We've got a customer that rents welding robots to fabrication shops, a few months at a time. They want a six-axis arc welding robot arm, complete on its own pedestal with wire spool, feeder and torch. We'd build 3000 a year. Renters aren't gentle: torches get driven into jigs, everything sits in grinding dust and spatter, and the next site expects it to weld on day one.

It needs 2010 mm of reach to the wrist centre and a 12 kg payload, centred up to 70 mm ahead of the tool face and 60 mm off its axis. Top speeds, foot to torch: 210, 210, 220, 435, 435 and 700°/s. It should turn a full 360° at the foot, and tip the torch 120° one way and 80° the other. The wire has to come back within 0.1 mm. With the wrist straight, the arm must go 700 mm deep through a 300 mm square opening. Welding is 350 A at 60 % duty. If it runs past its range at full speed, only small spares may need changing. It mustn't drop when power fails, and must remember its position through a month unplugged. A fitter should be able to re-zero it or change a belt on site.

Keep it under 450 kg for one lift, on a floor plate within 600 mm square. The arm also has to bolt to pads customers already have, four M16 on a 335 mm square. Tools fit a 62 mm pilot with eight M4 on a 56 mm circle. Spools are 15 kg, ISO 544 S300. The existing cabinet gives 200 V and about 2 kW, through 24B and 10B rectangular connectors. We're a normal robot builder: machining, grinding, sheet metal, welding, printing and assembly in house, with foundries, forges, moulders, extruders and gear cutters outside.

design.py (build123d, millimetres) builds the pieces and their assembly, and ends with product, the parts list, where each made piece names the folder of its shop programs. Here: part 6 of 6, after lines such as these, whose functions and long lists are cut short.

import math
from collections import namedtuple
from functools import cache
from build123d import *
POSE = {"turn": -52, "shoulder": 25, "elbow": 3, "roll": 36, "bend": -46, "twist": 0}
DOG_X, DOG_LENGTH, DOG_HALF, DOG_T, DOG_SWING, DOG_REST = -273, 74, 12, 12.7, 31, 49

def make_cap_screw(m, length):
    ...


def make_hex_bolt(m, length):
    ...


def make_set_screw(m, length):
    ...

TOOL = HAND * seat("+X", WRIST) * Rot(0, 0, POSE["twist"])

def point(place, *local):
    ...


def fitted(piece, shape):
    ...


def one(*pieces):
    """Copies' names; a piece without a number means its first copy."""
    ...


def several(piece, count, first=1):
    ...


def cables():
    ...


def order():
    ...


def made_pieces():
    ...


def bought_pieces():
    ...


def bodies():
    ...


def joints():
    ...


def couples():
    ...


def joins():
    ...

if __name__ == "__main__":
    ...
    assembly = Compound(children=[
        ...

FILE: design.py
        *fitted("Cap screw M6x35", make_cap_screw(6, 35)),  # Cap screw M6x35
        *fitted("Cap screw M6x40", make_cap_screw(6, 40)),  # Cap screw M6x40
        *fitted("Cap screw M6x50", make_cap_screw(6, 50)),  # Cap screw M6x50
        *fitted("Cap screw M8x25", make_cap_screw(8, 25)),  # Cap screw M8x25
        *fitted("Cap screw M10x35", make_cap_screw(10, 35)),  # Cap screw M10x35
        *fitted("Cap screw M10x40", make_cap_screw(10, 40)),  # Cap screw M10x40
        *fitted("Cap screw M10x55", make_cap_screw(10, 55)),  # Cap screw M10x55
        *fitted("Cap screw M12x40", make_cap_screw(12, 40)),  # Cap screw M12x40
        *fitted("Cap screw M16x35", make_cap_screw(16, 35)),  # Cap screw M16x35
        *fitted("Hex bolt M8x16", make_hex_bolt(8, 16)),  # Hex bolt M8x16
        *fitted("Hex bolt M10x20", make_hex_bolt(10, 20)),  # Hex bolt M10x20
        *fitted("Hex bolt M16x35", make_hex_bolt(16, 35)),  # Hex bolt M16x35
        *fitted("Set screw M3x6", make_set_screw(3, 6)),  # Set screw M3x6
        *fitted("Set screw M5x5", make_set_screw(5, 5)),  # Set screw M5x5
    ])

    product = {
        "name": "Six-axis hollow-wrist arc welding robot, 2010 mm reach",
        "yearly": 3000,
        "pieces": made_pieces() | bought_pieces(),
        "bodies": bodies(),
        "joins": joins(),
        # The controller keeps the ranges; the stops of axes 1 to 3 stand just beyond them.
        "joints": joints(),
        "followers": [{"joint": "stop dog", "between": one("Stop dog", "Turret"), "pushed": True}],
        "stops": [{"joint": "stop dog", "at": side * DOG_SWING, "between": ["Stop dog-1", pad]} for side, pad in zip((1, -1), several("Stop pad", 2))],
        "couples": couples(),
        # The rated torques hold up to the motors' rated power; the top speeds are for the moves between seams. The amplifiers limit the peaks.
        "drives": [{"joint": name.lower(), "by": one(f"{name} stator", f"{name} rotor"), "rated": rated, "peak": peak, "speed": speed, "brake": True}
                   | ({"with": "bend"} if name == "Twist" else {})
                   for name, rated, peak, speed in (("Turn", 800, 2250, 210), ("Shoulder", 1225, 3060, 210), ("Elbow", 410, 1030, 220),
                                                    ("Roll", 43, 92, 435), ("Bend", 24, 51, 435), ("Twist", 10, 22, 700))],
        "tools": [{"on": "Hollow flange-1", "at": point(TOOL, 0, 0, 0), "payload_kg": 12}],
        # The cabinet, which is left out, feeds and fuses every rail, and its two-channel stop circuit cuts the amplifiers and the brake rail.
        #   200 V three-phase, one amplifier an axis; rated / limited peak A: turn 15 / 42, shoulder 23 / 58, elbow 8.7 / 19, roll 2.8 / 4, bend 1.6 / 3, twist 0.9 / 1.8
        #   Protective earth from the robot socket to lugs on the connector plate, the base and the lower arm, and by a core of each power lead to the motor and its link
        #   24 V 4 A from the brake supply to the six brakes, in the power leads
        #   5 V 1 A and serial data from the axis board to the six encoders; 3.6 V 0.3 mA from the battery board keeps their counts
        #   24 V 5 A from the welder interface by the feeder lead to the feeder, and on to gas valve and shock sensor (the last in the torch cable)
        # Robot socket: 18 phases, 7 brake cores and 4 for the feeder on its 33 poles. Signal socket: 24 for the encoders and 8 for feeder, valve and sensor.
        # Phase cores: shoulder 4 mm2, turn 2.5, elbow 2.5 in the arm power line and 1.5 in its own lead, the others 0.75.
        # Elbow plug: the elbow's phases on its three 40 A poles; 3 roll phases, 3 brake cores, 8 for the encoders and 12 for the welding equipment on 26 of its 29 poles of 10 A.
        # Wrist plug: 6 phases, 2 earths, 3 brake cores and 8 for the encoders on 19 of its 24 poles. The lines are drawn in from the base, small ends first.
        # 350 A at 60 % duty: weld socket, 95 mm2 welding current, feeder outlet, torch cable, power pin, torch core, neck. Gas: coupling, hose, valve, and on from the feeder outlet.
        "cables": cables(),
        "order": order(),
        "show": [{"move": {"turn": 14, "shoulder": 5, "elbow": 6, "roll": -12, "twist": -40}, "seconds": 1.5, "steady": True},
                 {"move": {"turn": 50, "shoulder": -30, "elbow": 0, "roll": -36, "bend": -35, "twist": -110}, "seconds": 1.2},
                 {"move": {"turn": 105, "shoulder": 2, "elbow": -10, "roll": -70, "bend": 5, "twist": 110}, "seconds": 1.3},
                 {"move": {"turn": 122, "shoulder": 12, "elbow": 6, "roll": -55, "bend": -5, "twist": 70}, "seconds": 1.5, "steady": True},
                 {"move": dict.fromkeys(POSE, 0), "seconds": 1.5}],
        "stands": False,
        "mounted": ["Pedestal foot-1", *several("Anchor", 4)],
        # 260 kg for the arm; pedestal, spool, feeder and torch add an estimated 120 kg.
        "spec": {"grams": 380000, "volts": 200, "watts": 2000, "mates": [["Hollow flange-1", "PCD 56"], ["Base-1", "holes 335"]]},
    }
